**Background**
Cleaning crews, vehicle workshops and farms lay out long pressure-washer hoses every day. The hoses get run over, kinked and left in the wet. These users need a self-winding hose reel, bolted to a floor or a vehicle bed, that stores the hose and takes it back without cranking. Many sites have no electricity or compressed air to spare. We expect to sell 3,000 a year.

**Goals**
- The user can work at least 25 m from the reel.
- The hose stays out at the length chosen, with a holding place at least every 0.75 m. It is released from the hose end.
- Pulling out takes no more than 120 N, measured where the hose leaves the reel.
- The reel winds in the whole hose, full of water and lying straight on concrete.
- 15 L/min passes with no more than 3 bar lost.
- The hose can leave the reel low or high, changed with hand tools.

**Constraints**
- Water: 100 bar working, 150 bar proof, up to 90 °C.
- Inlet M22 x 1.5 male for a coupling with a 14 mm spigot; hose end M22 x 1.5 female.
- Fixing by M12 anchors.
- No more than 650 mm high, 360 mm wide and 600 mm long, including the water inlet but not the loose hose end.
- No more than 45 kg with hose, for a two-person lift.
- Loads: 400 N up or down where the hose leaves the reel, anywhere across its width; 200 N hanging on the inlet.
- Outdoors and wet, all year.
- 10,000 full pull-outs. A worn rewind must be replaceable without exposing the fitter to stored energy.
- Works cost no more than EUR 290, hose included.

# The design

## What the hose asks for

The hose sets the drum. At 15 L/min a 12 mm bore runs at 2.2 m/s and loses 0.025 × 30/0.012 × ½ × 1000 × 2.2² = 151,000 Pa, or 1.5 bar, over 30 m. A 10 mm bore loses about 3.8 bar and fails. I take a compact 12 mm hose, 18 mm outside, rated 160 bar and 130 °C.

It lies in three layers of nine turns, at radii 159.5, 175 and 190.5 mm. The drum works 26 turns, so the reach is 26 × 2π × 0.175 = 28.6 m.

With no power on site and no cranking, a spring does the rewinding.

## Fitting spring and hose into 360 mm

Two drawn discs are bolted floor to floor. Their walls form the barrel, and each leaves a deep recess. The far recess takes the spring can. The near one takes the hub, water outlet and latch.

| Choice | Alternative | Why it loses |
|---|---|---|
| Spring inside the drum | Can outside the frame | It ends at least 110 + 92 = 202 mm from the middle plane: 376 mm wide or more |
| Three layers of nine | Two of eleven on a bigger barrel | With the same rim it fills all three limits: 360 wide, about 640 high, 600 long |
| Three layers of nine | Four of seven | Recess 18 mm shallower; the strip drops from 80 to 62 mm and loses 22% of its torque |
| Latch worked by the hose | Ratchet with a release lever | The user is 25 m from the lever |
| Running seal on a 12 mm stem | Seal on the 30 mm shaft | Thrust at 100 bar is 7.1 kN, not 1.1 kN |

Discs, can and lid are 1.5 mm sheet. In 3 mm they would add about 9 kg and use up the mass limit.

## Turns, torque and pull

The strip is 80 x 0.8 mm and 21 m long. It gives 7 N·m with the hose in and 14.5 N·m with it out. The pull is 7/0.1905 = 37 N, rising to 14.5/0.1595 = 91 N.

It needs 6.5 turns of preload, 26 to work and 2 spare. Bare geometry gives about 40 turns between strip against the can and strip on the arbor. Grease and set take some of these, so the first sample must confirm the 34.5.

The strip's outer end hooks round a pin in the can, which turns with the drum. Its inner end sits in a grooved arbor, screwed to the far pedestal. A spanner on the arbor's 19 mm hexagon sets or releases the tension, and six screws lock it every 60°. A plastic bush carries the arbor's inner end on the shaft, so the strip's side pull does not hang on 3 mm sheet alone. A worn spring is changed in its closed can.

## Holding without a handle

A ratchet on the shaft has two arcs of four saw teeth with gaps between. The pawl's pivot is 63 mm from the axis and the pawl is 31 mm long. At the gaps the ratchet's radius is 30 mm, so the tip passes with 2 mm to spare. At the teeth only 16 to 20 mm is free, so the pawl leans.

On pull-out it clicks. Eased back on an arc, it props the drum. Pulled on to a gap, it straightens under its spring, then trails on the rewind. Two arcs give a holding zone every half turn, at most π × 190.5 = 598 mm of hose. One arc would give 1.2 m.

Leaning about 43°, the pawl carries 14.5/(0.063 × sin 43°) = 340 N.

## Water across a turning joint

Water passes the nipple, elbow, a fixed stem, the turning swivel body, the shaft and a side outlet. An EPDM O-ring with a PTFE back-up ring seals the stem. A thrust bearing takes the 1.1 kN.

The stem's circlip bears on a groove edge of about 8.5 mm². At proof pressure that is 1.7 kN/8.5 = 200 MPa, so the stem is hardened 420 stainless with 600 MPa yield.

## Frame and guide

Two folded pedestals are welded to a hat-section base with 13 mm slots. Two arms carry a pair of roller shafts. Their screws form a square, so a quarter turn moves the guide from 46° below level to 44° above.

The rollers leave a gap of 41 to 42 mm. The 18 mm hose passes, and a 51 mm ball on it stops.

## Pieces and processes

| Pieces | Material | Process | What it asks of the shape |
|---|---|---|---|
| Base, pedestals, arms | S235, 3 mm | Laser, engrave the near pedestal, press the pedestals' ribs, fold, powder coat; base and pedestals welded | One bend radius |
| Discs | DC01, 1.5 mm | Draw, roll rim, pierce, powder coat | 10 mm radii, walls opening outward |
| Can, lid | DC01, 1.5 mm | Laser; can pressed; powder coat | Corner radii, flat flange |
| End plates | DC01, 2 mm | Laser, emboss, zinc | Sloped embosses |
| Hub | A380 aluminium | Die cast, bore, broach, drill | Draft, even 4 mm wall |
| Bearing housing | S235, 10 mm | Laser, mill, drill | Bearing seat and pivot hole machined together |
| Ratchet, pawl | C45, 45 HRC | Laser, harden | Rounded corners |
| Arbor, rods, pins | 11SMnPb30 | Turn; mill the arbor; zinc | Chamfers |
| Shaft, outlet pipe | Stainless 303 | Turn; mill the shaft, broach the pipe | Thread reliefs |
| Swivel stem | Stainless 420 | Turn, grind | Clear ground length |
| Swivel body, nut, nipple | Brass C360 | Turn; nickel plate the body, broach the nipple | Bar-size hexagons on body and nut, a hexagon socket in the nipple |
| Rollers; ball halves | Acetal; PA6 | Injection mould | Draft, even walls |
| Bend guard | EPDM | Mould | Tapered outside |
| Pawl spring | Stainless 304 | Coil from 1 mm wire | Hooks at both ends |

One forming die serves both discs; only the near one gets the hose window. The hub is cast because a solid blank would weigh 3.8 kg. Both choices are aimed at the cost limit.

Bought: power spring, hose and fittings, elbow, bearings, bush, seals, edge trim, clips, key and fasteners.

## Assembly order

1. Weld and coat the frame.
2. Close the spring in its can; build the latch on the bearing housing.
3. Build ratchet, hub, outlet, discs, can and latch onto the shaft.
4. Lower the drum between the pedestals and slide it across until the housing's dowels enter the near pedestal. Insert the arbor from outside and screw the housing fast.
5. Screw in the swivel body, fit the arms, then the stem with elbow and nipple, and last the guide.
6. Lead the hose through guide and window, clamp it and wind it on with the spring slack. Fit the ball.
7. Wind the arbor 6.5 turns and lock it. Proof test.

## Check against the brief

| Target | Verdict |
|---|---|
| Reach 25 m | Met: 28.6 m |
| Holding place every 0.75 m, released from the hose end | Met: 0.60 m at most |
| Pull 120 N | To be tested: with the guide low, 91 N from the spring and about 3 N from the swivel leave 26 N for the strip's own friction, which is not yet measured; with it high, the hose also bends about 70° over a roller |
| Winds in the whole wet hose | Missed on rough concrete: 11.4 kg at friction 0.8 drags 90 N, and about 88 N is left, less with the guide high |
| 3 bar at 15 L/min | To be tested: 1.5 bar in the hose, under 1 bar estimated in the fittings |
| Guide low or high | Met: 46° below level or 44° above, changed with hexagon keys and spanners |
| 150 bar proof | To be tested on every reel; the nipple's M22 root sees 15 × 7/2.95 = 36 MPa |
| 90 °C | To be tested at the bearing seals; hose and bush are rated 130 °C |
| Outdoors and wet, all year | Not shown: the key is bare steel and the shaft circlip only blackened, so both must become stainless; how the water is drained before frost has to be worked out |
| M22 connections, M12 anchors | Met: M22 x 1.5 male with a 14 mm bore for the spigot, M22 x 1.5 female at the hose end, 13 mm slots |
| 650 x 360 x 600 mm | Met: 573 x 324 x 542 with the guide high, 534 long with it low |
| 45 kg | Met so far: under 40 kg. The stronger strip, brake and worm drive must stay within the 5 kg left |
| 400 N at the guide | To be tested: a roller rod sees 63 MPa, but with all the load at one end the M5 lock screw presses 400 × 60/13 = 1,850 N on 2 mm sheet, 185 MPa |
| 200 N on the inlet | Met: 46 MPa in the stem's thread root, at most 63 MPa in its circlip groove, and at most 68 MPa in the near pedestal, if it took the whole moment alone |
| 10,000 pull-outs | To be tested: the strip reaches 6 × 14,500/(80 × 0.8²) = 1,700 MPa |
| Safe spring change | Missed in part: the can stays closed, but the fitter holds up to 7 N·m on the spanner while letting the preload down. A self-locking worm drive must turn the arbor in place of the spanner; its room within the 360 mm has to be worked out |
| EUR 290 | Not costed: quotes for 3,000 a year are needed before release, and the stronger strip, brake and worm drive will add to it; served by the shared disc die, cast hub, identical arms and laser-cut frame |

This design has three weak spots, and the first two may not stay as they are. The user may have to walk the first metres back, because a stronger spring would raise both the pull and an already high strip stress. With the guide low the pull has room for it: a thicker strip must give more than (90 + 3) × 0.1595 = 14.8 N·m with the hose out, measured as it unwinds, and its stress and turns have to be worked out with the spring maker. With the guide high the bend over the roller adds to the pull and takes from the rewind, and with the swivel and the strip's own friction it may use up no more than 120 − 90 = 30 N out and in together, about 15 N each way. Both have to be tested there before the strip is chosen; if the bend takes too much, the rollers need ball bearings. There is no rewind brake, so the hose must be guided in by hand. If it slips, the ball and the metal hose end fly in at the user, so the drum needs a centrifugal brake, geared up because the drum turns slowly, and free on the pull-out; its room has to be found and its speed set by test. The stronger strip, the brake and the worm drive are not in the model below yet, and all three hold up its release. There is no relief valve, so the washer must limit the pressure. Stronger washers fit the same M22 inlet, so the near pedestal gives the reel's limits below it, 100 bar and 90 °C. The letters are engraved 0.3 mm deep, so that the powder coat, about 0.1 mm thick, does not hide them.

design.py (build123d, millimetres) builds the pieces and their assembly, and ends with product, the parts list, where each made piece names the folder of its shop programs. Part 1 of 2:

FILE: design.py
"""Spring-return reel for 30 m of pressure-washer hose.

Round pieces are built about Z. On the drum's axis, z is the distance from the drum's middle plane.
"""
import math

from build123d import *


# Frame
PLATE, BEND_R = 3, 3
AXLE_H = 318
BASE_L, BASE_W, BASE_TOP_W, BASE_H, BASE_CORNER = 300, 262, 146, 22, 8
SLOT_X, SLOT_Y, SLOT_L, SLOT_W = 110, 97, 24, 13  # for M12 anchors
WEB = 107  # inner face of each pedestal
PEDESTAL_R, PEDESTAL_FLANGE, FLANGE_CORNER = 56, 24, 12
BACK_FLANGE_TOP, FRONT_FLANGE_TOP = 265, 178
RIB_W, RIB_DEPTH, RIB_FROM, RIB_TO, DRAIN_H = 56, 3, 60, 200, 45
AXLE_HOLE = 34
M4_CLEAR, M5_CLEAR, M6_CLEAR = 4.5, 5.5, 6.6
HOUSING_SCREW_R, HOUSING_SCREWS, ARM_SCREW_R, ARM_SCREWS = 24, 6, 41, 4
DOWEL_D, DOWEL_L, DOWEL_OUT, DOWEL_HOLE, DOWEL_CLEAR = 5, 12, 2.5, 4.98, 5.2
MARK, MARK_TOP, MARK_STEP, MARK_SIZE, MARK_DEPTH = ("max", "100 bar", "90 °C"), 190, 18, 12, 0.3  # the reel's limits

# Guide
ARM_L, ARM_DROP = 275, 46  # degrees below level
ARM_HEAD_R, ARM_NECK_R, ARM_TIP_R, ARM_HOLE = 50, 20, 27, 60
ARM_FLANGE, ARM_FLANGE_FROM, ARM_FLANGE_TO, ARM_FLANGE_CORNER = 18, 6, 248, 8
LOCK_OFFSET, HEAD_CLEAR = 13, 12
END_T, EMBOSS, PAD_R, LOBE_R, DISH_R, BEAD_R = 2, 3, 31, 28, 13, 22.5
END_BACK_R, END_WAIST, END_SPREAD, HANGING_HOLE = 26, 57, 44, (4, 28, -25)
ROLLER_AHEAD, ROLLER_SPACING = 60, 64
ROD_D, ROD_THREAD, ROD_DRILL = 15, 16, 20
ROD_L = 2 * (WEB + PLATE - EMBOSS - END_T)
ROLLER_D, ROLLER_BORE, MIDDLE_L, ROLLER_PLAY, ROLLER_DRAFT = 22, 15.4, 80, 0.5, 0.6
FLARE_D, FLARE_T, FLARE_DISH = 56, 3, 4
END_ROLLER_L = (ROD_L - MIDDLE_L) / 2 - 2 * ROLLER_PLAY

# Drum
SKIN = 1.5
DISC_R, DISC_FACE, CURL_R, CURL = 254, 87, 3.5, 250  # to the middle of the sheet
BARREL_R, BARREL_TOP_R, DRAW_R = 147, 149, 10
RING_R, RING_W, RING_DEPTH = 226, 27, 3
WINDOW_Y, WINDOW_Z, WINDOW_L, WINDOW_W, WINDOW_CORNER = 30, 49, 96, 48, 10
TRIM_T, TRIM_LAP = 1.2, 5
CENTRE_HOLE, STUD_R, DRUM_BOLT_R = 32, 63, 131
HUB_FLANGE_R, HUB_FLANGE_T, HUB_WALL = 72, 5, 4
HUB_ROOT_R, HUB_TOP_R, HUB_TOP = 53, 39, 72
BOSS_R, BOSS_FROM, BOSS_TO, HUB_DRAFT, HUB_LEAD = 20.5, 30, 87, 2, 1
OUTLET_AT, OUTLET_Z, OUTLET_HOLE = 30, 52, 28  # degrees from the top toward the back

# Shaft and bearings
SHAFT_D, SHAFT_FIT, SHAFT_BORE = 30, 0.06, 10
BEARING_BORE, BEARING_D, BEARING_W = 25, 37, 7  # ISO 15, 6805
FAR_BORE, FAR_D, FAR_W, FAR_END, FAR_SHAFT_D = 12, 21, 5, 102, 20  # ISO 15, 6801; it passes the bush and floats in the arbor
BUSH_BORE, BUSH_D, BUSH_L, BUSH_FROM, BUSH_PLAY, LAND_TO = 22, 24, 15, 6, 0.1, 24  # carries the arbor's inner end on the shaft
HOUSING_D, HOUSING_L, HOUSING_LIP, END_PLAY = 58, 10, 33, 0.15
KEY_W, KEY_H, KEY_L, KEY_Z, KEY_SEAT, KEY_WAY, KEY_PLAY = 8, 7, 32, 80, 4, 3.3, 0.05  # DIN 6885 A
CLIP_GROOVE, CLIP_T, CLIP_Z = 28.6, 1.5, BOSS_FROM - 2  # DIN 471
PORT, PORT_PITCH, PORT_FLAT, PORT_FLAT_L, PORT_THREAD, PORT_DRILL = 16, 1.5, 10.5, 26, 11, 15
RING_T, RING_SEAT_D, RING_SEAT_L = 1.5, 21, 1  # DIN 7603
SHAFT_END, END_THREAD, END_DRILL, BORE_TO = WEB - 0.2, 21, 25, OUTLET_Z - 4

# Latch
LATCH_T, LASER_PLAY = 6, 0.35
LATCH_Z = BOSS_TO + LATCH_T
RATCHET_R, TOOTH_ROOT, TOOTH_TIP, TEETH, TOOTH_PITCH, TOOTH_LAND = 30, 43, 47, 4, 15, 2
POST_R, PAWL_AT, POST_STEP = 63, 270 - ARM_DROP, 36
PAWL_L, PAWL_W, PAWL_HUB_R, PAWL_NOSE_R, PIVOT_D, PAWL_PLAY = 31, 13, 12, 1.5, 10, 0.5
PAWL_EYE, EYE_AT, EYE_D, EYE_W, ANCHOR_OFF = 18, 60, 4, 9, 55  # eye and anchor lie on one line from the pivot
E_GROOVE, E_T = 8, 1  # DIN 6799
SHANK_D, SHANK_TO, PRESS_FIT, POST_THREAD, POST_DRILL = 14, WEB - 0.5, 0.03, 10, 12
ANCHOR_D, NECK_D, NECK_W, LUG_W, BRANCH_W = 6, 4, 2, 26, 16
COIL_D, COIL_WIRE, COIL_L = 10, 1, ANCHOR_OFF - PAWL_EYE

# Power spring
CAN_R, CAN_TOP, CAN_FLANGE_R, CAN_CORNER, CAN_LIP, LID_BOLT_R, LID_HOLE = 124, 92, 147, 3, 6, 138, 45
PIN_D, PIN_R, PIN_L = 10, 115, CAN_TOP - 2 * SKIN
STRIP_T, STRIP_W, STRIP_Z, HOOK_R, HOOK_TAIL, STRIP_PITCH, OPEN_TURNS, PACKED_TURNS = 0.8, 80, 45, 3.6, 15, 0.9, 17, 24
ARBOR_D, ARBOR_PLAY, ARBOR_FROM, ARBOR_FLANGE_T, ARBOR_AF, ARBOR_TO = 36, 0.5, 5, 4, 19, 126
GROOVE_W, GROOVE_FLOOR, GROOVE_TO = 5, 13, 88

# Swivel
SWIVEL_AF, NUT_FROM, NUT_TO, NUT_THREAD, NUT_PITCH = 27, 117, 136, 24, 1
STEM_D, STEM_PLAY, STEM_BORE, STEM_FROM, STEM_AF, STEM_FLANGE_T = 12, 0.04, 8, 110, 19, 3
SEAL_CORD, GLAND_D, GLAND_FROM, GLAND_L, BACKUP_T = 2, 15.3, 115, 4, 1.3
STEM_GROOVE, STEM_CLIP_T, THRUST_D, THRUST_FROM, THRUST_H, LIP_T = 11.5, 1, 21, 126, 5, 2  # DIN 471 and bearing F12-21M
G14, G14_PITCH, G12, G12_PITCH = 13.157, 1.337, 20.955, 1.814  # ISO 228
M22, M22_PITCH, SPIGOT_D = 22, 1.5, 14  # pressure-washer coupling M22 x 1.5 with 14 spigot
ELBOW_FROM, ELBOW_Z, ELBOW_D, ELBOW_NECK, ELBOW_LEG, ELBOW_AT, NIPPLE_TO = 138, 161, 26, 20, 29, 225, 52
PIPE_D, PIPE_SHOULDER, PIPE_END, PIPE_THREAD, PIPE_KEY = 22, 36, 47, 18, 8  # M18 x 1.5, ISO 8434-1 light series

# Hose
HOSE_D, HOSE_BORE, WIND_PITCH, FIRST_LAYER, LAYER_STEP, LAYERS, LAYER_TURNS = 18, 12, 17.8, 159.5, 15.5, 3, 9  # DN12, 30 m
WORKING_TURNS = 26  # then the pull stands on the hose clamp, and the pawl in a gap whether the guide is low or high
FERRULE_D, FERRULE_FROM, FERRULE_TO, LEAD_R = 21, 62, 88, 90
CLAMP_SPAN, CLAMP_LEG, CLAMP_TOP = HOSE_D + 6, 21, (SKIN + HOSE_D) / 2 - 0.5  # it bites 0.5 into the hose
BALL_D, BALL_X, BALL_GAP, BALL_GRIP, BALL_RING = 51, 28, 1, HOSE_D - 1, 24
BALL_WALL, BALL_HOLLOW, BALL_RIB, BALL_BOSS, BALL_SCREW_X, BALL_SEAT, WASHER_T = 3, 21, 2, 13, 17, 4.5, 0.8
GUARD_FROM, GUARD_TO, GUARD_D, GUARD_END_D = 50, 182, 26, 32
GRIP_D, GRIP_BORE, HOSE_END = 35, 27, 205


def polar(r, degrees):
    return r * math.cos(math.radians(degrees)), r * math.sin(math.radians(degrees))


def lean(height, degrees):
    return height * math.tan(math.radians(degrees))


def turned(outline):
    """A round body from a closed list of (diameter, z)."""
    with BuildPart() as body:
        with BuildSketch(Plane.XZ):
            Polygon(*[(d / 2, z) for d, z in outline], align=None)
        revolve(axis=Axis.Z)
    return body.part


def ring(outer, inner, start, end):
    return turned([(inner, start), (outer, start), (outer, end), (inner, end)])


def hexagon(af, start, end):
    with BuildPart() as prism:
        with BuildSketch(Plane.XY.offset(start)):
            RegularPolygon(af / 2, 6, major_radius=False)
        extrude(amount=end - start)
    return prism.part


def drawn(path, radii, thickness):
    """A round sheet whose middle runs outward through (r, z), with these radii at the corners."""
    with BuildPart() as sheet:
        with BuildSketch(Plane.XZ):
            with BuildLine():
                FilletPolyline(*path, radius=radii)
            trace(line_width=thickness)
        revolve(axis=Axis.Z)
    return sheet.part


def tapped(d, pitch, thread, drill):
    """The room of a blind tapped hole that runs down from z = 0."""
    core = d - pitch
    return turned([(0, 0), (d, 0), (d, -thread), (core, -thread), (core, -drill), (0, -drill - lean(core / 2, 31))])


def flange(length, height):
    """A flange folded up from a plate's edge, which runs from the origin along X."""
    with BuildPart() as fold:
        with BuildSketch(Plane.YZ):
            with BuildLine():
                bend = JernArc((0, PLATE / 2), (1, 0), BEND_R + PLATE / 2, 90)
                Line(bend @ 1, (BEND_R + PLATE / 2, height))
            trace(line_width=PLATE)
        extrude(amount=length)
    return fold.part


def free_corners(fold):
    return fold.edges().filter_by(Axis.Y).group_by(Axis.Z)[-1].sort_by(Axis.X)


# ---- Frame

def make_base():
    wall, foot, low, high = (BASE_TOP_W - PLATE) / 2, BASE_W / 2, PLATE / 2, BASE_H - PLATE / 2
    with BuildPart() as base:
        with BuildSketch(Plane.YZ):
            with BuildLine():
                FilletPolyline((-foot, low), (-wall, low), (-wall, high), (wall, high), (wall, low), (foot, low), radius=BEND_R + PLATE / 2)
            trace(line_width=PLATE)
        extrude(amount=BASE_L / 2, both=True)
        ends = base.edges().filter_by(Axis.Z).group_by(Axis.Y)
        fillet(ends[0] + ends[-1], BASE_CORNER)
        with BuildSketch():
            with GridLocations(2 * SLOT_X, 2 * SLOT_Y, 2, 2):
                SlotOverall(SLOT_L, SLOT_W, rotation=90)
        extrude(amount=PLATE, mode=Mode.SUBTRACT)
    return base.part


def rib(rise):
    """The pedestal's stiffening rib as a solid that hangs under z = rise."""
    with BuildPart() as bulge:
        with BuildSketch(Plane.XY.offset(rise - RIB_DEPTH)):
            SlotCenterPoint(((RIB_FROM + RIB_TO) / 2 - AXLE_H, 0), (RIB_TO - AXLE_H, 0), RIB_W - rise / 2)
        extrude(amount=RIB_DEPTH, taper=-60)
    return bulge.part


HOUSING_SPOTS = [polar(HOUSING_SCREW_R, k * 360 / HOUSING_SCREWS) for k in range(HOUSING_SCREWS)]
DOWELS, POSTS = [polar(HOUSING_SCREW_R, at) for at in (90, 270)], [polar(POST_R, at) for at in (PAWL_AT, PAWL_AT - POST_STEP)]


def pedestal_holes(near):
    """(diameter, x, y) of each plain hole; the axle is at the origin and +X is up."""
    holes = [(M6_CLEAR, DRAIN_H - AXLE_H, 0), *[(M6_CLEAR, *polar(ARM_SCREW_R, PAWL_AT + 45 + k * 360 / ARM_SCREWS)) for k in range(ARM_SCREWS)]]
    if near:
        return holes + [(d, *at) for d, spots in ((AXLE_HOLE, [(0, 0)]), (M5_CLEAR, HOUSING_SPOTS), (DOWEL_CLEAR, DOWELS), (M6_CLEAR, POSTS)) for at in spots]
    return holes + [(ARBOR_D + ARBOR_PLAY, 0, 0)]


def pedestal(near):
    foot = BASE_H - AXLE_H
    with BuildPart() as upright:
        with BuildSketch():
            Circle(PEDESTAL_R)
            Rectangle(-foot, 2 * PEDESTAL_R, align=(Align.MAX, Align.CENTER))
        extrude(amount=PLATE)
        add(rib(0))
        add(rib(PLATE), mode=Mode.SUBTRACT)
        back, front = (Pos(foot, PEDESTAL_R) * flange(top - BASE_H, PEDESTAL_FLANGE) for top in (BACK_FLANGE_TOP, FRONT_FLANGE_TOP))
        add([back, front.mirror(Plane.XZ)])
        fillet(free_corners(upright)[2:], FLANGE_CORNER)
        for d, x, y in pedestal_holes(near):
            with Locations((x, y)):
                Hole(d / 2)
        if not near:
            with Locations(*HOUSING_SPOTS):  # tapped for the arbor's screws
                Hole(5 / 2)
    return upright.part


def make_near_pedestal():
    """The reel's limits are engraved in the floor of its rib, below the inlet, and read from outside."""
    with BuildPart() as upright:
        add(pedestal(True))
        with BuildSketch():
            for row, line in enumerate(MARK):
                with Locations((MARK_TOP - row * MARK_STEP - AXLE_H, 0)):
                    Text(line, MARK_SIZE, rotation=-90)
        extrude(amount=-MARK_DEPTH, mode=Mode.SUBTRACT)
    return upright.part


def make_far_pedestal():
    return pedestal(False).mirror(Plane.XZ)


# ---- Guide

ARM_TAPER = math.degrees(math.asin((ARM_HEAD_R - ARM_NECK_R) / ARM_L))
ARM_EDGE = Rot(0, 0, -ARM_TAPER) * Pos(ARM_FLANGE_FROM, ARM_HEAD_R)  # where the flange's bend begins
POST_HEAD = polar(POST_R, -POST_STEP)


def arm_web():
    """The flat of the arm, which points along +X; its square of holes sets the guide low or high."""
    (x0, y0), (x1, y1) = polar(ARM_HEAD_R, 90 - ARM_TAPER), polar(ARM_NECK_R, 90 - ARM_TAPER)
    with BuildSketch() as web:
        Circle(ARM_HEAD_R)
        Polygon((x0, y0), (x0, -y0), (ARM_L + x1, -y1), (ARM_L + x1, y1), align=None)
        with Locations((ARM_L, 0)):
            Circle(ARM_TIP_R)
            Circle(M6_CLEAR / 2, mode=Mode.SUBTRACT)
        with Locations((ARM_L - LOCK_OFFSET, 0)):
            Circle(M5_CLEAR / 2, mode=Mode.SUBTRACT)
        Circle(ARM_HOLE / 2, mode=Mode.SUBTRACT)
        with PolarLocations(ARM_SCREW_R, ARM_SCREWS, 45):
            Circle(M6_CLEAR / 2, mode=Mode.SUBTRACT)
        with Locations((POST_R, 0)):
            Circle(HEAD_CLEAR / 2, mode=Mode.SUBTRACT)
    return web.sketch


def make_arm():
    with BuildPart() as arm:
        add(flange(ARM_FLANGE_TO - ARM_FLANGE_FROM, ARM_FLANGE))
        fillet(free_corners(arm), ARM_FLANGE_CORNER)
        arm.part = ARM_EDGE * arm.part
        mirror(about=Plane.XZ)
        extrude(arm_web(), amount=PLATE)
        with Locations((*POST_HEAD, PLATE)):
            Hole(HEAD_CLEAR / 2, PLATE)
    return arm.part


LOBES = [(ROLLER_AHEAD, side * ROLLER_SPACING / 2) for side in (1, -1)]
END_PLATE_HOLES = [(M6_CLEAR, 0, 0), HANGING_HOLE, *[(M6_CLEAR, *at) for at in LOBES],
                   *[(M5_CLEAR, *polar(LOCK_OFFSET, 180 + side * ARM_DROP)) for side in (1, -1)]]


def end_plate_outline():
    with BuildSketch() as outline:
        Circle(END_BACK_R)
        x, y = polar(END_BACK_R, 90 + math.degrees(math.atan2(END_SPREAD - END_BACK_R, END_WAIST)))
        Polygon((x, y), (x, -y), (END_WAIST, -END_SPREAD), (END_WAIST, END_SPREAD), align=None)
        with Locations(*LOBES):
            Circle(LOBE_R)
        fillet(outline.vertices().filter_by_position(Axis.X, PAD_R, END_WAIST + 1), 2)
    return outline.sketch


def end_plate_form():
    """The untrimmed pressing: a raised pad for the arm, and a ring bead round each rod."""
    low, high = END_T / 2, END_T / 2 + EMBOSS
    pad = drawn([(0, high), (PAD_R, high), (PAD_R + 4, low), (PAD_R + 7, low)], 3, END_T)
    bead = drawn([(0, low), (DISH_R, low), (DISH_R + 4, high), (BEAD_R, high), (BEAD_R + 4, low), (LOBE_R + 1.5, low)], 3, END_T)
    with BuildPart() as form:
        with BuildSketch():
            with Locations((ROLLER_AHEAD / 2, 0)):
                Rectangle(160, 160)
            Circle(PAD_R + 7, mode=Mode.SUBTRACT)
            with Locations(*LOBES):
                Circle(LOBE_R + 1.5, mode=Mode.SUBTRACT)
        extrude(amount=END_T)
        add(pad)
        with Locations(*LOBES):
            add(bead)
    return form.part


def make_end_plate():
    with BuildPart() as plate:
        add(end_plate_form())
        extrude(end_plate_outline(), amount=END_T + EMBOSS + 1, both=True, mode=Mode.INTERSECT)
        for d, x, y in END_PLATE_HOLES:
            with Locations((x, y)):
                Hole(d / 2)
    return plate.part


def rod_outline(d, length):
    return [(d - 1, 0), (d, 0.5), (d, length - 0.5), (d - 1, length)]


def tapped_rod(d, length):
    with BuildPart() as rod:
        add(turned([(0, 0), *rod_outline(d, length), (0, length)]))
        with Locations(Pos(0, 0, length), Rot(180, 0, 0)):
            add(tapped(6, 1, ROD_THREAD, ROD_DRILL), mode=Mode.SUBTRACT)
    return rod.part


def make_roller_rod():
    return tapped_rod(ROD_D, ROD_L)


def make_middle_roller():
    half = MIDDLE_L / 2
    draft = 2 * lean(half, ROLLER_DRAFT)
    return turned([(ROLLER_BORE + draft, -half), (ROLLER_D - 1.2, -half), (ROLLER_D - 0.2, 0.5 - half), (ROLLER_D + draft - 0.2, 0),
                   (ROLLER_D - 0.2, half - 0.5), (ROLLER_D - 1.2, half), (ROLLER_BORE + draft, half), (ROLLER_BORE, 0)])


def make_end_roller():
    """Its flared end stands on z = 0."""
    draft = lean(END_ROLLER_L, ROLLER_DRAFT)
    neck, bore = ROLLER_D / 2 + draft - 0.3, ROLLER_BORE / 2
    root, under, rim = (neck, FLARE_T + FLARE_DISH), (neck + 0.3, FLARE_DISH + 0.8), (FLARE_D / 2 - 0.1, FLARE_T + 0.2)
    with BuildPart() as roller:
        with BuildSketch(Plane.XZ) as section:
            with BuildLine():
                Polyline(root, (ROLLER_D / 2 - 0.1, END_ROLLER_L - 0.5), (ROLLER_D / 2 - 0.6, END_ROLLER_L), (bore, END_ROLLER_L),
                         (bore + draft, 0), (neck, 0), under, (FLARE_D / 2 - 2, 0.5), (FLARE_D / 2, 0.5), rim, close=True)
            make_face()
            for at, r in ((root, 1.6), (rim, 2), (under, 1.6)):
                fillet(section.vertices().sort_by_distance(at)[0], r)
        revolve(axis=Axis.Z)
    return roller.part


# ---- Drum

CURL_AT = DISC_R - CURL_R
DISC_PATH = [(0, SKIN / 2), (BARREL_R, SKIN / 2), (BARREL_TOP_R, DISC_FACE), (RING_R - RING_W / 2, DISC_FACE), (RING_R - RING_W / 6, DISC_FACE + RING_DEPTH),
             (RING_R + RING_W / 6, DISC_FACE + RING_DEPTH), (RING_R + RING_W / 2, DISC_FACE)]
STUDS, DRUM_BOLTS, LID_BOLTS = ([polar(r, 45 + 90 * k) for k in range(4)] for r in (STUD_R, DRUM_BOLT_R, LID_BOLT_R))
DISC_HOLES = [(CENTRE_HOLE, 0, 0), *[(M6_CLEAR, *at) for at in STUDS + DRUM_BOLTS]]
BARREL_LEAN = math.degrees(math.atan2(BARREL_TOP_R - BARREL_R, DISC_FACE - SKIN / 2))
CLAMP_R = BARREL_R + lean(OUTLET_Z - SKIN / 2, BARREL_LEAN)
CLAMP = Rot(0, 0, 180) * Pos(CLAMP_R, 0, OUTLET_Z) * Rot(0, 90 + BARREL_LEAN, 0)  # in the barrel's wall, opposite the window
CLAMP_HOLES = [(0, OUTLET_Z + side * CLAMP_SPAN / 2) for side in (1, -1)]

def window(grow=0):
    """The room of the hose window, through the barrel's wall on +X."""
    with BuildPart() as room:
        with BuildSketch(Plane.YZ):
            with Locations((WINDOW_Y, WINDOW_Z)):
                RectangleRounded(WINDOW_L + 2 * grow, WINDOW_W + 2 * grow, WINDOW_CORNER + grow)
        extrude(amount=DISC_R)
    return room.part


def pierced_disc(form, near):
    with BuildPart() as disc:
        add(form)
        for d, x, y in DISC_HOLES:
            with Locations((x, y)):
                Hole(d / 2)
        if near:
            add(window(), mode=Mode.SUBTRACT)
            with BuildSketch(Plane.YZ), Locations(*CLAMP_HOLES):
                Circle(M6_CLEAR / 2)
            extrude(amount=-DISC_R, mode=Mode.SUBTRACT)
    return disc.part


def rolled_disc():
    with BuildPart() as form:
        with BuildSketch(Plane.XZ):
            with BuildLine():
                FilletPolyline(*DISC_PATH, (CURL_AT, DISC_FACE), radius=DRAW_R)
                JernArc((CURL_AT, DISC_FACE), (1, 0), CURL_R, CURL)  # the rolled rim
            trace(line_width=SKIN)
        revolve(axis=Axis.Z)
    return form.part


def make_disc():
    return pierced_disc(rolled_disc(), True)


def make_far_disc():
    return pierced_disc(rolled_disc(), False)


def make_window_trim():
    def barrel(grow):
        (r0, z0), (r1, z1), half = *DISC_PATH[1:3], SKIN / 2 + grow
        return turned([(2 * (r0 - half), z0), (2 * (r0 + half), z0), (2 * (r1 + half), z1), (2 * (r1 - half), z1)])

    with BuildPart() as trim:
        add(barrel(TRIM_T))
        add(window(TRIM_LAP - 2), mode=Mode.INTERSECT)
        add(window(-2), mode=Mode.SUBTRACT)
        add(barrel(0) - window(), mode=Mode.SUBTRACT)
    return trim.part

def hub_body():
    """The hub before its holes: flange, cone and boss."""
    top, under, flange_top = HUB_TOP, HUB_TOP - HUB_WALL, SKIN + HUB_FLANGE_T
    with BuildPart() as hub:
        with BuildSketch(Plane.XZ) as section:
            inside = [(BOSS_R + lean(under - BOSS_FROM, HUB_DRAFT), under), (HUB_TOP_R - HUB_WALL + 0.8, under)]
            outside = [(HUB_ROOT_R, flange_top), (HUB_TOP_R, top), (BOSS_R + 1 + lean(BOSS_TO - top, HUB_DRAFT), top)]
            Polygon((0, BOSS_FROM), (BOSS_R, BOSS_FROM), *inside, (HUB_ROOT_R - HUB_WALL + 1, SKIN), (HUB_FLANGE_R, SKIN),
                    (HUB_FLANGE_R - 0.3, flange_top), *outside, (BOSS_R + 1, BOSS_TO), (0, BOSS_TO), align=None)
            fillet([section.vertices().sort_by_distance(at)[0] for at in inside + outside], 1.5)
        revolve(axis=Axis.Z)
    return hub.part


def make_hub():
    with BuildPart() as hub:
        add(hub_body())
        with BuildSketch(Plane.YZ):  # the way for the outlet pipe and the hose's nut
            with Locations((0, OUTLET_Z)):
                Circle(OUTLET_HOLE / 2)
        extrude(amount=HUB_FLANGE_R, mode=Mode.SUBTRACT)
        with Locations((0, 0, BOSS_TO)):
            CounterSinkHole(SHAFT_D / 2, SHAFT_D / 2 + HUB_LEAD, counter_sink_angle=90)
        with BuildSketch():
            Rectangle(SHAFT_D / 2 + KEY_WAY, KEY_W + KEY_PLAY, align=(Align.MAX, Align.CENTER))
        extrude(amount=BOSS_TO, mode=Mode.SUBTRACT)
        with Locations(*STUDS):
            Hole(M6_CLEAR / 2)
    return hub.part


SEAT_D, JOURNAL_D, FAR_JOURNAL_D, FAR_SHOULDER = SHAFT_D - SHAFT_FIT, BEARING_BORE + 0.01, FAR_BORE + 0.01, FAR_W - FAR_END  # k6
LAND_D = BUSH_BORE - BUSH_PLAY
SHAFT = [(FAR_JOURNAL_D - 1, -FAR_END), (FAR_JOURNAL_D, 0.5 - FAR_END), (FAR_JOURNAL_D, FAR_SHOULDER), (14.5, FAR_SHOULDER), (14.5, FAR_SHOULDER + 1), (FAR_SHAFT_D, FAR_SHOULDER + 6),
         (FAR_SHAFT_D, -LAND_TO - 4), (LAND_D, -LAND_TO), (LAND_D, CLIP_Z - 12), (SEAT_D, CLIP_Z - 4),
         (SEAT_D, LATCH_Z), (34, LATCH_Z), (34, LATCH_Z + 3), (28, LATCH_Z + 3), (28, WEB - BEARING_W),
         (JOURNAL_D, WEB - BEARING_W), (JOURNAL_D, SHAFT_END - 0.5), (JOURNAL_D - 1, SHAFT_END)]
RING_SEAT = SHAFT_END - RING_SEAT_L


def make_shaft():
    with BuildPart() as shaft:
        add(turned([(0, -FAR_END), *SHAFT, (RING_SEAT_D, SHAFT_END), (RING_SEAT_D, RING_SEAT), (0, RING_SEAT)]))
        with BuildSketch(Plane.XY.offset(CLIP_Z - 0.1)):
            Circle(SHAFT_D)
            Circle(CLIP_GROOVE / 2, mode=Mode.SUBTRACT)
        extrude(amount=CLIP_T + 0.1, mode=Mode.SUBTRACT)
        add(turned([(0, SHAFT_END), (SHAFT_BORE, SHAFT_END), (SHAFT_BORE, BORE_TO), (0, BORE_TO - lean(SHAFT_BORE / 2, 31))]), mode=Mode.SUBTRACT)
        add(Pos(0, 0, SHAFT_END) * tapped(PORT, PORT_PITCH, END_THREAD, END_DRILL), mode=Mode.SUBTRACT)
        with Locations((PORT_FLAT, 0, OUTLET_Z)):
            Box(SHAFT_D, SHAFT_D, PORT_FLAT_L, align=(Align.MIN, Align.CENTER, Align.CENTER), mode=Mode.SUBTRACT)
            add(Rot(0, 90, 0) * tapped(PORT, PORT_PITCH, PORT_THREAD, PORT_DRILL), mode=Mode.SUBTRACT)
        with BuildSketch(Plane.YZ.offset(KEY_SEAT - SHAFT_D / 2)):
            with Locations((0, KEY_Z)):
                SlotOverall(KEY_L, KEY_W, rotation=90)
        extrude(amount=-SHAFT_D, mode=Mode.SUBTRACT)
    return shaft.part


HOUSING_FROM, BEARING_FLOOR = WEB - HOUSING_L, WEB - BEARING_W - END_PLAY
ANCHOR_SPOT = tuple(Vector(POSTS[0]) + Vector(polar(ANCHOR_OFF, PAWL_AT + EYE_AT)))[:2]


def housing_outline():
    """A ring round the bearing, and a lug that branches at the pawl's pivot to the second screw and the spring's anchor."""
    with BuildSketch() as outline:
        Circle(HOUSING_D / 2)
        for end, width in (((0, 0), LUG_W), (POSTS[1], BRANCH_W), (ANCHOR_SPOT, BRANCH_W)):
            SlotCenterPoint((Vector(POSTS[0]) + Vector(end)) / 2, end, width)
        fillet(outline.vertices().sort_by_distance(POSTS[0])[:6], 4)
    return outline.sketch


def make_bearing_housing():
    with BuildPart() as housing:
        extrude(Pos(0, 0, HOUSING_FROM) * housing_outline(), amount=HOUSING_L)
        add(turned([(0, WEB), (BEARING_D + 1, WEB), (BEARING_D, WEB - 0.5), (BEARING_D, BEARING_FLOOR), (0, BEARING_FLOOR)]), mode=Mode.SUBTRACT)
        for d, spots in ((HOUSING_LIP, [(0, 0)]), (5, HOUSING_SPOTS), (DOWEL_HOLE, DOWELS), (SHANK_D, POSTS[:1]), (6, POSTS[1:]), (ANCHOR_D, [ANCHOR_SPOT])):
            with Locations((0, 0, WEB)), Locations(*spots):
                Hole(d / 2)
    return housing.part


ARBOR_SEAT, ARBOR_HEX = WEB + PLATE, WEB + PLATE + ARBOR_FLANGE_T
ARBOR = [(ARBOR_D - 6, ARBOR_FROM), (ARBOR_D, ARBOR_FROM + 5), (ARBOR_D, ARBOR_SEAT), (HOUSING_D - 1, ARBOR_SEAT), (HOUSING_D, ARBOR_SEAT + 0.5), (HOUSING_D, ARBOR_HEX - 0.5),
         (HOUSING_D - 1, ARBOR_HEX), (ARBOR_AF + 4, ARBOR_HEX), (ARBOR_AF + 4, ARBOR_TO - 1.5), (ARBOR_AF - 1, ARBOR_TO)]
BUSH_TO = BUSH_FROM + BUSH_L
ARBOR_BORE = [(BUSH_D + 1, ARBOR_FROM), (BUSH_D, BUSH_FROM), (BUSH_D, BUSH_TO), (BUSH_BORE + 1, BUSH_TO), (BUSH_BORE + 1, LAND_TO + 6), (FAR_D, LAND_TO + 9),
              (FAR_D, WEB - 1), (FAR_D - 0.5, WEB - 1), (FAR_D - 0.5, WEB)]
GROOVE_Y = HOOK_R - STRIP_T / 2 + GROOVE_W / 2


def make_arbor():
    """It goes in through the far pedestal. A spanner on its hexagon winds the spring or lets it down; the screws lock it every 60 degrees."""
    with BuildPart() as arbor:
        add(turned([(0, WEB), *ARBOR_BORE[::-1], *ARBOR, (0, ARBOR_TO)]))
        with BuildSketch(Plane.XY.offset(ARBOR_HEX)):
            Circle(HOUSING_D / 2)
            RegularPolygon(ARBOR_AF / 2, 6, major_radius=False, mode=Mode.SUBTRACT)
        extrude(amount=ARBOR_TO - ARBOR_HEX, mode=Mode.SUBTRACT)
        with Locations((0, 0, ARBOR_HEX)), PolarLocations(HOUSING_SCREW_R, HOUSING_SCREWS, OUTLET_AT):
            Hole(M5_CLEAR / 2)
        with BuildSketch(Plane.YZ.offset(GROOVE_FLOOR)):  # takes the spring's inner hook
            with Locations((GROOVE_Y, 0)):
                SlotOverall(2 * GROOVE_TO, GROOVE_W, rotation=90)
        extrude(amount=ARBOR_D, mode=Mode.SUBTRACT)
    return arbor.part


# ---- Power spring

CAN_HOLES = [(BUSH_BORE + 1, 0, 0), *[(6, *at) for at in [*STUDS, (PIN_R, 0)]]]


def can_form(rim):
    wall, floor, top = CAN_R + SKIN / 2, 1.5 * SKIN, CAN_TOP - SKIN / 2
    return drawn([(0, floor), (wall, floor), (wall, top), (rim, top)], [CAN_CORNER + SKIN / 2, CAN_LIP + SKIN / 2], SKIN)


def make_spring_can():
    with BuildPart() as can:
        add(can_form(CAN_FLANGE_R))
        for d, x, y in CAN_HOLES + [(M6_CLEAR, *at) for at in LID_BOLTS]:
            with Locations((x, y)):
                Hole(d / 2)
    return can.part


def make_can_lid():
    with BuildPart() as lid:
        with BuildSketch():
            Circle(CAN_FLANGE_R)
            Circle(LID_HOLE / 2, mode=Mode.SUBTRACT)
            with Locations(*LID_BOLTS, (PIN_R, 0)):
                Circle(M6_CLEAR / 2, mode=Mode.SUBTRACT)
        extrude(amount=SKIN)
    return lid.part


def make_lid_grommet():
    """Greased, it closes the can round the arbor."""
    return ring(LID_HOLE + 6, ARBOR_D, -2, SKIN + 2) - ring(2 * LID_HOLE, LID_HOLE, 0, SKIN)


def make_spring_pin():
    return tapped_rod(PIN_D, PIN_L)


def coils(first, last):
    """Where the strip's turns cross one side of the can: open from the arbor, then packed."""
    pack = [last - k * STRIP_PITCH for k in range(PACKED_TURNS)][::-1]
    return [first * (pack[0] / first) ** (k / OPEN_TURNS) for k in range(OPEN_TURNS)] + pack


def make_power_spring():
    """Pulling the hose winds it onto the arbor."""
    eye = (PIN_D + STRIP_T) / 2
    pin_side, wall_side = coils(ARBOR_D / 2 + HOOK_R, PIN_R - eye - STRIP_PITCH), coils(ARBOR_D / 2 + STRIP_T, CAN_R - STRIP_T)
    spiral = [r for turn in zip(pin_side, wall_side) for r in turn] + [PIN_R - eye]
    with BuildPart() as spring:
        with BuildSketch():
            with BuildLine():
                strip = Line((GROOVE_FLOOR + 0.5, HOOK_R), (ARBOR_D / 2, HOOK_R))
                strip = JernArc(strip @ 1, strip % 1, HOOK_R, -90)
                for inner, outer in zip(spiral, spiral[1:]):
                    strip = JernArc(strip @ 1, strip % 1, (inner + outer) / 2, -180)
                strip = JernArc(strip @ 1, strip % 1, eye, 210)  # round the pin
                Line(strip @ 1, strip @ 1 + (strip % 1) * HOOK_TAIL)
            trace(line_width=STRIP_T)
        extrude(amount=STRIP_W / 2, both=True)
    return spring.part


# ---- Latch

def make_ratchet():
    """Two arcs of saw teeth, whose backs lift the pawl whichever way it leans; the gaps between them, on X, let it swing through."""
    arc, corners = TEETH * TOOTH_PITCH, []
    for first in (90 - arc / 2, 270 - arc / 2):
        corners += [(RATCHET_R, first + arc / 2 - 90), (RATCHET_R, first)]
        for face in (first + k * TOOTH_PITCH for k in range(TEETH)):
            corners += [(TOOTH_TIP, face), (TOOTH_TIP, face + TOOTH_LAND), (TOOTH_ROOT, face + TOOTH_PITCH)]
        corners += [(RATCHET_R, first + arc)]
    with BuildPart() as ratchet:
        with BuildSketch() as flat:
            Polygon(*[polar(*corner) for corner in corners], align=None)
            fillet(flat.vertices(), 0.8)
            Circle((SHAFT_D + LASER_PLAY) / 2, mode=Mode.SUBTRACT)
            Rectangle(SHAFT_D / 2 + KEY_WAY, KEY_W + LASER_PLAY, align=(Align.MAX, Align.CENTER), rotation=OUTLET_AT - PAWL_AT, mode=Mode.SUBTRACT)
        extrude(amount=LATCH_T)
    return ratchet.part


def make_pawl():
    """It points along -X and turns in grease; its spring pulls in its own plane."""
    nose, eye = PAWL_NOSE_R - PAWL_L, polar(PAWL_EYE, EYE_AT)
    with BuildPart() as pawl:
        with BuildSketch() as flat:
            Circle(PAWL_HUB_R)
            with Locations((nose, 0)):
                Circle(PAWL_NOSE_R)
            Polygon((nose, PAWL_NOSE_R), (nose, -PAWL_NOSE_R), (0, -PAWL_W / 2), (0, PAWL_W / 2), align=None)
            SlotCenterPoint(Vector(eye) / 2, eye, EYE_W)
            fillet(flat.vertices().filter_by(lambda v: abs(math.hypot(v.X, v.Y) - PAWL_HUB_R) < 0.01 and abs(v.Y) > 1), 3)
            Circle((PIVOT_D + LASER_PLAY) / 2, mode=Mode.SUBTRACT)
        extrude(amount=LATCH_T)
        with Locations(eye):
            Hole(EYE_D / 2)
    return pawl.part


E_CLIP_Z, COIL_Z = BOSS_TO - PAWL_PLAY - E_T - 0.1, BOSS_TO + LATCH_T / 2
PIVOT = [(PIVOT_D - 1, BOSS_TO - 4), (PIVOT_D, BOSS_TO - 3.5), (PIVOT_D, LATCH_Z), (19, LATCH_Z), (20, LATCH_Z + 0.5), (20, HOUSING_FROM - 0.5), (19, HOUSING_FROM),
         (SHANK_D + PRESS_FIT, HOUSING_FROM), (SHANK_D + PRESS_FIT, SHANK_TO - 1), (SHANK_D - 0.6, SHANK_TO)]
ANCHOR = [(ANCHOR_D - 1, BOSS_TO), (ANCHOR_D + PRESS_FIT, BOSS_TO + 0.5), (ANCHOR_D + PRESS_FIT, SHANK_TO - 1), (ANCHOR_D - 0.6, SHANK_TO)]
CLIP_SLOT, SHANK_RELIEF = (E_GROOVE, E_CLIP_Z, E_CLIP_Z + E_T + 0.1), (SHANK_D - 0.6, HOUSING_FROM, HOUSING_FROM + 1.1)
NECK = (NECK_D, COIL_Z - NECK_W / 2, COIL_Z + NECK_W / 2)


def grooved(outline, *grooves):
    with BuildPart() as post:
        add(turned([(0, outline[0][1]), *outline, (0, outline[-1][1])]))
        for groove in grooves:
            add(ring(30, *groove), mode=Mode.SUBTRACT)
    return post.part


def make_pawl_pivot():
    """Pressed into the housing's lug; its screw draws both against the pedestal."""
    with BuildPart() as pivot:
        add(grooved(PIVOT, CLIP_SLOT, SHANK_RELIEF))
        add(Pos(0, 0, SHANK_TO) * tapped(6, 1, POST_THREAD, POST_DRILL), mode=Mode.SUBTRACT)
    return pivot.part


def make_spring_anchor():
    return grooved(ANCHOR, NECK)


def make_pawl_spring():
    return ring(COIL_D, COIL_D - 2 * COIL_WIRE, 0, COIL_L)


# ---- Water way

def male(d, pitch, tip, shoulder):
    """A male thread from its chamfered tip to the relief at its shoulder."""
    way, root = math.copysign(1, shoulder - tip), round(d - 1.4 * pitch, 1)
    return [(root, tip), (d, tip + way * (d - root) / 2), (d, shoulder - way * 2.5), (root, shoulder - way * 2.5), (root, shoulder)]


BODY_TIP, BODY_COLLAR, BODY_END, HEX_FROM = WEB - 19, RING_SEAT + RING_T, THRUST_FROM - 0.3, WEB + PLATE
SWIVEL_BODY = [*male(PORT, PORT_PITCH, BODY_TIP, BODY_COLLAR), (SWIVEL_AF - 0.5, BODY_COLLAR), (SWIVEL_AF - 0.5, HEX_FROM), (SWIVEL_AF + 5, HEX_FROM + 1.5),
               (SWIVEL_AF + 5, NUT_FROM - 1.5), (SWIVEL_AF - 0.5, NUT_FROM), *male(NUT_THREAD, NUT_PITCH, BODY_END, NUT_FROM)[::-1]]
SWIVEL_BORE = [(19.5, BODY_END), (19.5, BODY_END - 1.4), (STEM_D + 1, BODY_END - 1.4), (STEM_D, BODY_END - 2.4), (STEM_D, STEM_FROM - 1), (STEM_BORE, STEM_FROM - 1), (STEM_BORE, BODY_TIP)]


def make_swivel_body():
    """It screws into the shaft onto a copper ring, with thread lock, and keeps the near bearing on."""
    with BuildPart() as body:
        add(hexagon(SWIVEL_AF, BODY_TIP, BODY_END))
        add(turned(SWIVEL_BODY + SWIVEL_BORE), mode=Mode.INTERSECT)
        add(ring(GLAND_D, STEM_BORE, GLAND_FROM, GLAND_FROM + GLAND_L), mode=Mode.SUBTRACT)  # for the O-ring and its back-up ring
    return body.part


NUT_LIP = THRUST_FROM + THRUST_H
NUT = [(SWIVEL_AF - 0.5, NUT_FROM), (SWIVEL_AF + 5, NUT_FROM + 2), (SWIVEL_AF + 5, NUT_TO - 6), (SWIVEL_AF - 1, NUT_TO - 4), (SWIVEL_AF - 1, NUT_TO - 0.5), (SWIVEL_AF - 2, NUT_TO)]
NUT_INSIDE = [(STEM_AF + 4, NUT_TO), (STEM_AF + 4, NUT_LIP + LIP_T), (STEM_D + 0.1, NUT_LIP + LIP_T), (STEM_D + 0.1, NUT_LIP),
              (NUT_THREAD + 0.4, NUT_LIP), (NUT_THREAD + 0.4, NUT_LIP - 3), (NUT_THREAD, NUT_LIP - 3), (NUT_THREAD, NUT_FROM)]


def make_swivel_nut():
    """It is tightened on the body's shoulder; its lip takes the thrust bearing and steadies the stem."""
    with BuildPart() as nut:
        add(hexagon(SWIVEL_AF, NUT_FROM, NUT_TO))
        add(turned(NUT + NUT_INSIDE), mode=Mode.INTERSECT)
    return nut.part


NOSE_D, STEM_FACE = STEM_D - STEM_PLAY, ELBOW_FROM - RING_T
STEM_FLANGE, STEM_TO, STEM_CLIP_Z = STEM_FACE - STEM_FLANGE_T, STEM_FACE + 12, THRUST_FROM - STEM_CLIP_T
STEM = [(NOSE_D - 1.2, STEM_FROM), (NOSE_D, STEM_FROM + 1.5), (NOSE_D, STEM_FLANGE), (STEM_AF + 4, STEM_FLANGE), (STEM_AF + 4, STEM_FACE), *male(G14, G14_PITCH, STEM_TO, STEM_FACE)[::-1]]
STEM_SLOT = (STEM_GROOVE, STEM_CLIP_Z, THRUST_FROM + 0.1)


def make_swivel_stem():
    """It stands still with the elbow, screwed onto a copper ring with thread lock (ISO 1179); the pressure pushes its circlip against the thrust bearing."""
    with BuildPart() as stem:
        add(hexagon(STEM_AF, STEM_FROM, STEM_TO))
        add(turned([*STEM, (STEM_BORE, STEM_TO), (STEM_BORE, STEM_FROM)]), mode=Mode.INTERSECT)
        add(ring(STEM_AF, *STEM_SLOT), mode=Mode.SUBTRACT)
    return stem.part


PIPE_FACE, PIPE_TIP, CONE_FROM = PORT_FLAT + RING_T, PORT_FLAT - 9, PIPE_END - 5.4
PIPE = [*male(PORT, PORT_PITCH, PIPE_TIP, PIPE_FACE), (PIPE_D - 1, PIPE_FACE), (PIPE_D, PIPE_FACE + 0.5), (PIPE_D, PIPE_SHOULDER - 0.5),
        (PIPE_D - 1, PIPE_SHOULDER), *male(PIPE_THREAD, 1.5, PIPE_END, PIPE_SHOULDER)[::-1]]
PIPE_BORE = [(14.3, PIPE_END), (12, CONE_FROM), (PIPE_KEY, CONE_FROM), (PIPE_KEY, PIPE_TIP)]  # 24 degree cone
PIPE_SOCKET = (PIPE_KEY + 0.1, CONE_FROM - 12, CONE_FROM)


def make_outlet_pipe():
    """A hexagon key screws it into the shaft's side onto a copper ring, with thread lock (DIN 3852 A)."""
    with BuildPart() as pipe:
        add(turned(PIPE + PIPE_BORE))
        add(hexagon(*PIPE_SOCKET), mode=Mode.SUBTRACT)
    return pipe.part

def make_elbow():
    """G1/4 female along -Z, G1/2 female along +X."""
    neck = ELBOW_FROM - ELBOW_Z
    with BuildPart() as elbow:
        Sphere(ELBOW_D / 2)
        add(turned([(0, 0), (ELBOW_D, 0), (ELBOW_D, -13), (ELBOW_NECK, -15), (ELBOW_NECK, neck), (0, neck)]))
        add(Rot(0, 90, 0) * turned([(0, 0), (ELBOW_D - 0.4, 0), (ELBOW_D - 0.4, ELBOW_LEG - 1), (ELBOW_D - 2, ELBOW_LEG), (0, ELBOW_LEG)]))
        add(turned([(0, 4), (10, 4), (10, neck + 13), (G14, neck + 13), (G14, neck), (0, neck)]), mode=Mode.SUBTRACT)
        add(Rot(0, 90, 0) * turned([(0, -4), (12, -4), (12, ELBOW_LEG - 14), (G12, ELBOW_LEG - 14), (G12, ELBOW_LEG), (0, ELBOW_LEG)]), mode=Mode.SUBTRACT)
    return elbow.part


NIPPLE_FROM, NIPPLE_COLLAR, NIPPLE_KEY = ELBOW_LEG - 12, 23, 10
NIPPLE = [*male(G12, G12_PITCH, NIPPLE_FROM, ELBOW_LEG), (NIPPLE_COLLAR, ELBOW_LEG), (NIPPLE_COLLAR, ELBOW_LEG + 7), *male(M22, M22_PITCH, NIPPLE_TO, ELBOW_LEG + 7)[::-1]]
NIPPLE_BORE = [(SPIGOT_D + 2, NIPPLE_TO), (SPIGOT_D, NIPPLE_TO - 1), (SPIGOT_D, NIPPLE_TO - 14), (NIPPLE_KEY, NIPPLE_TO - 14), (NIPPLE_KEY, NIPPLE_FROM)]


def make_nipple():
    """G1/2 male to M22 x 1.5 male, screwed in with sealant by a hexagon key."""
    with BuildPart() as nipple:
        add(turned(NIPPLE + NIPPLE_BORE))
        add(hexagon(NIPPLE_KEY + 0.1, NIPPLE_FROM, NIPPLE_TO), mode=Mode.SUBTRACT)
    return nipple.part

def make_inner_fitting():
    """Swivel nut, cone and crimped ferrule."""
    nut_from, nut_to = PIPE_SHOULDER + 2, FERRULE_FROM - 8
    with BuildPart() as fitting:
        add(hexagon(22, nut_from, nut_to))
        add(turned([(0, nut_to), (17, nut_to), (17, nut_to + 3), (19, nut_to + 3), (19, nut_to + 5), (17, nut_to + 5), (17, FERRULE_FROM - 1), (FERRULE_D, FERRULE_FROM),
                    (FERRULE_D, FERRULE_TO), (HOSE_D, FERRULE_TO), (HOSE_D, FERRULE_FROM + 2), (HOSE_BORE, FERRULE_FROM + 2), (HOSE_BORE, FERRULE_TO - 2), (0, FERRULE_TO - 2)]))
        add(turned([(0, nut_from), (PIPE_THREAD, nut_from), (PIPE_THREAD, PIPE_END + 0.5), (14.3, PIPE_END + 0.5), (14.3, PIPE_END), (12.6, PIPE_END - 4), (0, PIPE_END - 4)]), mode=Mode.SUBTRACT)
        Hole(9 / 2, FERRULE_TO)
    return fitting.part


def make_hose_clamp():
    """A U-bolt M6; z = 0 is the middle of the barrel's wall."""
    r, tip = CLAMP_SPAN / 2, CLAMP_TOP - CLAMP_LEG
    with BuildPart() as bolt:
        with BuildLine(Plane.XZ) as path:
            Line((r, tip), (r, CLAMP_TOP))
            CenterArc((0, CLAMP_TOP), r, 0, 180)
            Line((-r, CLAMP_TOP), (-r, tip))
        with BuildSketch(Plane.XY.offset(tip)), Locations((r, 0)):
            Circle(6 / 2)
        sweep(path=path.wire())
    return bolt.part


OUTER_LAYER = FIRST_LAYER + 2 * LAYER_STEP


def make_hose():
    """The hose climbs through the window in one wide bend and lands on the barrel, where the clamp holds it."""
    side = (LAYER_TURNS - 0.5) * WIND_PITCH / 2
    turns = [(FIRST_LAYER + layer * LAYER_STEP, side - (k + layer % 2 / 2) * WIND_PITCH) for layer in range(LAYERS) for k in range(LAYER_TURNS)]
    with BuildPart() as hose:
        with BuildSketch(Plane.XZ):
            with Locations(*turns):
                Circle(HOSE_D / 2)
            Polygon((FIRST_LAYER - HOSE_D / 2 - 0.2, side + 1), (FIRST_LAYER - HOSE_D / 2 - 0.2, -side - 1), (FIRST_LAYER, -side - 1),
                    turns[2 * LAYER_TURNS - 1], turns[-1], (OUTER_LAYER, side + 1), align=None)
            with Locations(((FIRST_LAYER - HOSE_BORE / 2 + OUTER_LAYER - 1) / 2, WIND_PITCH / 2)):
                Rectangle(2 * LAYER_STEP + HOSE_BORE / 2 - 1, 2 * side - WIND_PITCH, mode=Mode.SUBTRACT)
        revolve(axis=Axis.Z)
        with Locations((-FIRST_LAYER - LAYER_STEP + 4, 0, OUTLET_Z)):
            Box(2 * LAYER_STEP + 8, HOSE_D, 2 * HOSE_D)
        add(CLAMP * make_hose_clamp(), mode=Mode.SUBTRACT)
        off = math.hypot(FERRULE_TO, LEAD_R)
        slant = math.acos((FIRST_LAYER - LEAD_R) / off)
        with BuildLine(Plane.XY.offset(OUTLET_Z)) as lead:
            Line((FERRULE_FROM + 2, 0), (FERRULE_TO, 0))
            bend = JernArc((FERRULE_TO, 0), (1, 0), LEAD_R, 90 + math.degrees(math.atan2(LEAD_R, FERRULE_TO) + slant))
            Line(bend @ 1, bend @ 1 + (bend % 1) * off * math.sin(slant))
        for d, mode in ((HOSE_D, Mode.ADD), (HOSE_BORE, Mode.SUBTRACT)):
            with BuildSketch(Plane(lead.wire() @ 0, z_dir=lead.wire() % 0)):
                Circle(d / 2)
            sweep(path=lead.wire(), mode=mode)
    return hose.part


# ---- Hose end; z runs outward from the middle of the ball

TAIL_FROM, TAIL_TO = -200, GUARD_TO - 4


def make_hose_tail():
    return ring(HOSE_D, HOSE_BORE, TAIL_FROM, TAIL_TO)


def make_outlet_spigot():
    return turned([(9, TAIL_TO - 24), (HOSE_BORE, TAIL_TO - 24), (HOSE_BORE, TAIL_TO), (HOSE_D, TAIL_TO), (HOSE_D, TAIL_TO - 26), (FERRULE_D, TAIL_TO - 26), (FERRULE_D, GUARD_TO),
                   (15, GUARD_TO), (15, GUARD_TO + 5), (19, GUARD_TO + 5), (19, GUARD_TO + 8), (SPIGOT_D, GUARD_TO + 8), (SPIGOT_D, HOSE_END - 1), (SPIGOT_D - 2, HOSE_END), (9, HOSE_END)])


def make_outlet_nut():
    bead = [(GRIP_BORE, GUARD_TO + 8), (GRIP_BORE + 0.8, GUARD_TO + 10), (GRIP_BORE, GUARD_TO + 10.5)]  # holds the grip
    return turned([(15.2, GUARD_TO + 2), (GRIP_BORE, GUARD_TO + 2), *bead, (GRIP_BORE, HOSE_END), (M22, HOSE_END), (M22, GUARD_TO + 5), (15.2, GUARD_TO + 5)])


def make_nut_grip():
    with BuildPart() as grip:
        add(ring(GRIP_D, GRIP_BORE, GUARD_TO + 1, HOSE_END))
        fillet(grip.edges().filter_by(GeomType.CIRCLE).group_by(SortBy.RADIUS)[-1], 1.5)
        with Locations((0, 0, HOSE_END)), PolarLocations(GRIP_D / 2, 12):
            Box(2, 4, 34, mode=Mode.SUBTRACT)
        add(ring(GRIP_BORE + 0.8, GRIP_BORE - 1, GUARD_TO + 8, GUARD_TO + 10.5), mode=Mode.SUBTRACT)
    return grip.part


def make_bend_guard():
    with BuildPart() as guard:
        add(turned([(HOSE_D + 0.2, GUARD_FROM), (GUARD_D, GUARD_FROM), (GUARD_END_D, GUARD_TO), (FERRULE_D - 0.8, GUARD_TO), (FERRULE_D - 1, TAIL_TO - 27)]))
        fillet(guard.edges().filter_by(GeomType.CIRCLE).group_by(Axis.Z)[0].sort_by(SortBy.RADIUS)[-1], 3)
    return guard.part


BALL_POLE = math.sqrt(BALL_D**2 - BALL_RING**2) / 2


def ball_hollow(grow=0):
    with BuildPart() as hollow:
        with BuildSketch():
            Ellipse(BALL_D / 2 - BALL_WALL + grow, BALL_HOLLOW + grow)
            split(bisect_by=Plane.YZ)
        revolve(axis=Axis.Y)
    return hollow.part


def ball_pockets():
    """The rooms of a screw's washer and of the other screw's nut."""
    with BuildPart() as pockets:
        with BuildSketch(Plane.XY.offset(BALL_SEAT)):
            with Locations((BALL_SCREW_X, 0)):
                Circle(4.7)
            with Locations((-BALL_SCREW_X, 0)):
                RegularPolygon(3.6, 6, major_radius=False)
        extrude(amount=BALL_D / 2, taper=-1)
    return pockets.part


def make_ball_half():
    """A hard shell; the hose lies along Y, and two halves bite it with three saddles."""
    channel = [(BALL_GRIP, BALL_POLE - 1.2), (BALL_RING, BALL_POLE), (BALL_RING, BALL_D), (0, BALL_D)]
    with BuildPart() as half:
        with BuildSketch():
            Rectangle(2 * BALL_SCREW_X, BALL_RIB)
        extrude(amount=BALL_D / 2, taper=-1)
        with BuildSketch(), GridLocations(2 * BALL_SCREW_X, 0, 2, 1):
            Circle(BALL_BOSS / 2)
        extrude(amount=BALL_D / 2, taper=-1)
        add(Solid.make_sphere(BALL_D) - ball_hollow())
        Sphere(BALL_D / 2, rotation=(90, -90, 0), mode=Mode.INTERSECT)
        add(Rot(90, 0, 0) * turned([*channel, *[(d, -y) for d, y in channel[::-1]]]), mode=Mode.SUBTRACT)
        split(bisect_by=Plane.XY.offset(BALL_GAP / 2))
        add(ball_pockets(), mode=Mode.SUBTRACT)
        with GridLocations(2 * BALL_SCREW_X, 0, 2, 1):
            Hole(M4_CLEAR / 2)
    return half.part


# ---- Standard parts

def make_button_screw(d, length):
    head, high, key = {5: (9.5, 2.75, 3), 6: (10.5, 3.3, 4)}[d]
    with BuildPart() as screw:
        with BuildSketch(Plane.XZ):
            with BuildLine():
                Polyline((head / 4, high), (0, high), (0, -length), (d / 2, -length), (d / 2, 0), (head / 2, 0), (head / 2, 0.4))
                RadiusArc((head / 2, 0.4), (head / 4, high), -head / 2)
            make_face()
        revolve(axis=Axis.Z)
        add(hexagon(key, high - 2, high), mode=Mode.SUBTRACT)
    return screw.part


def make_cap_screw(d, length):
    head, key = {4: (7, 3), 6: (10, 5)}[d]
    return turned([(0, -length), (d, -length), (d, 0), (head, 0), (head, 0.9 * d), (0.9 * head, d), (0, d)]) - hexagon(key, d / 2, d)
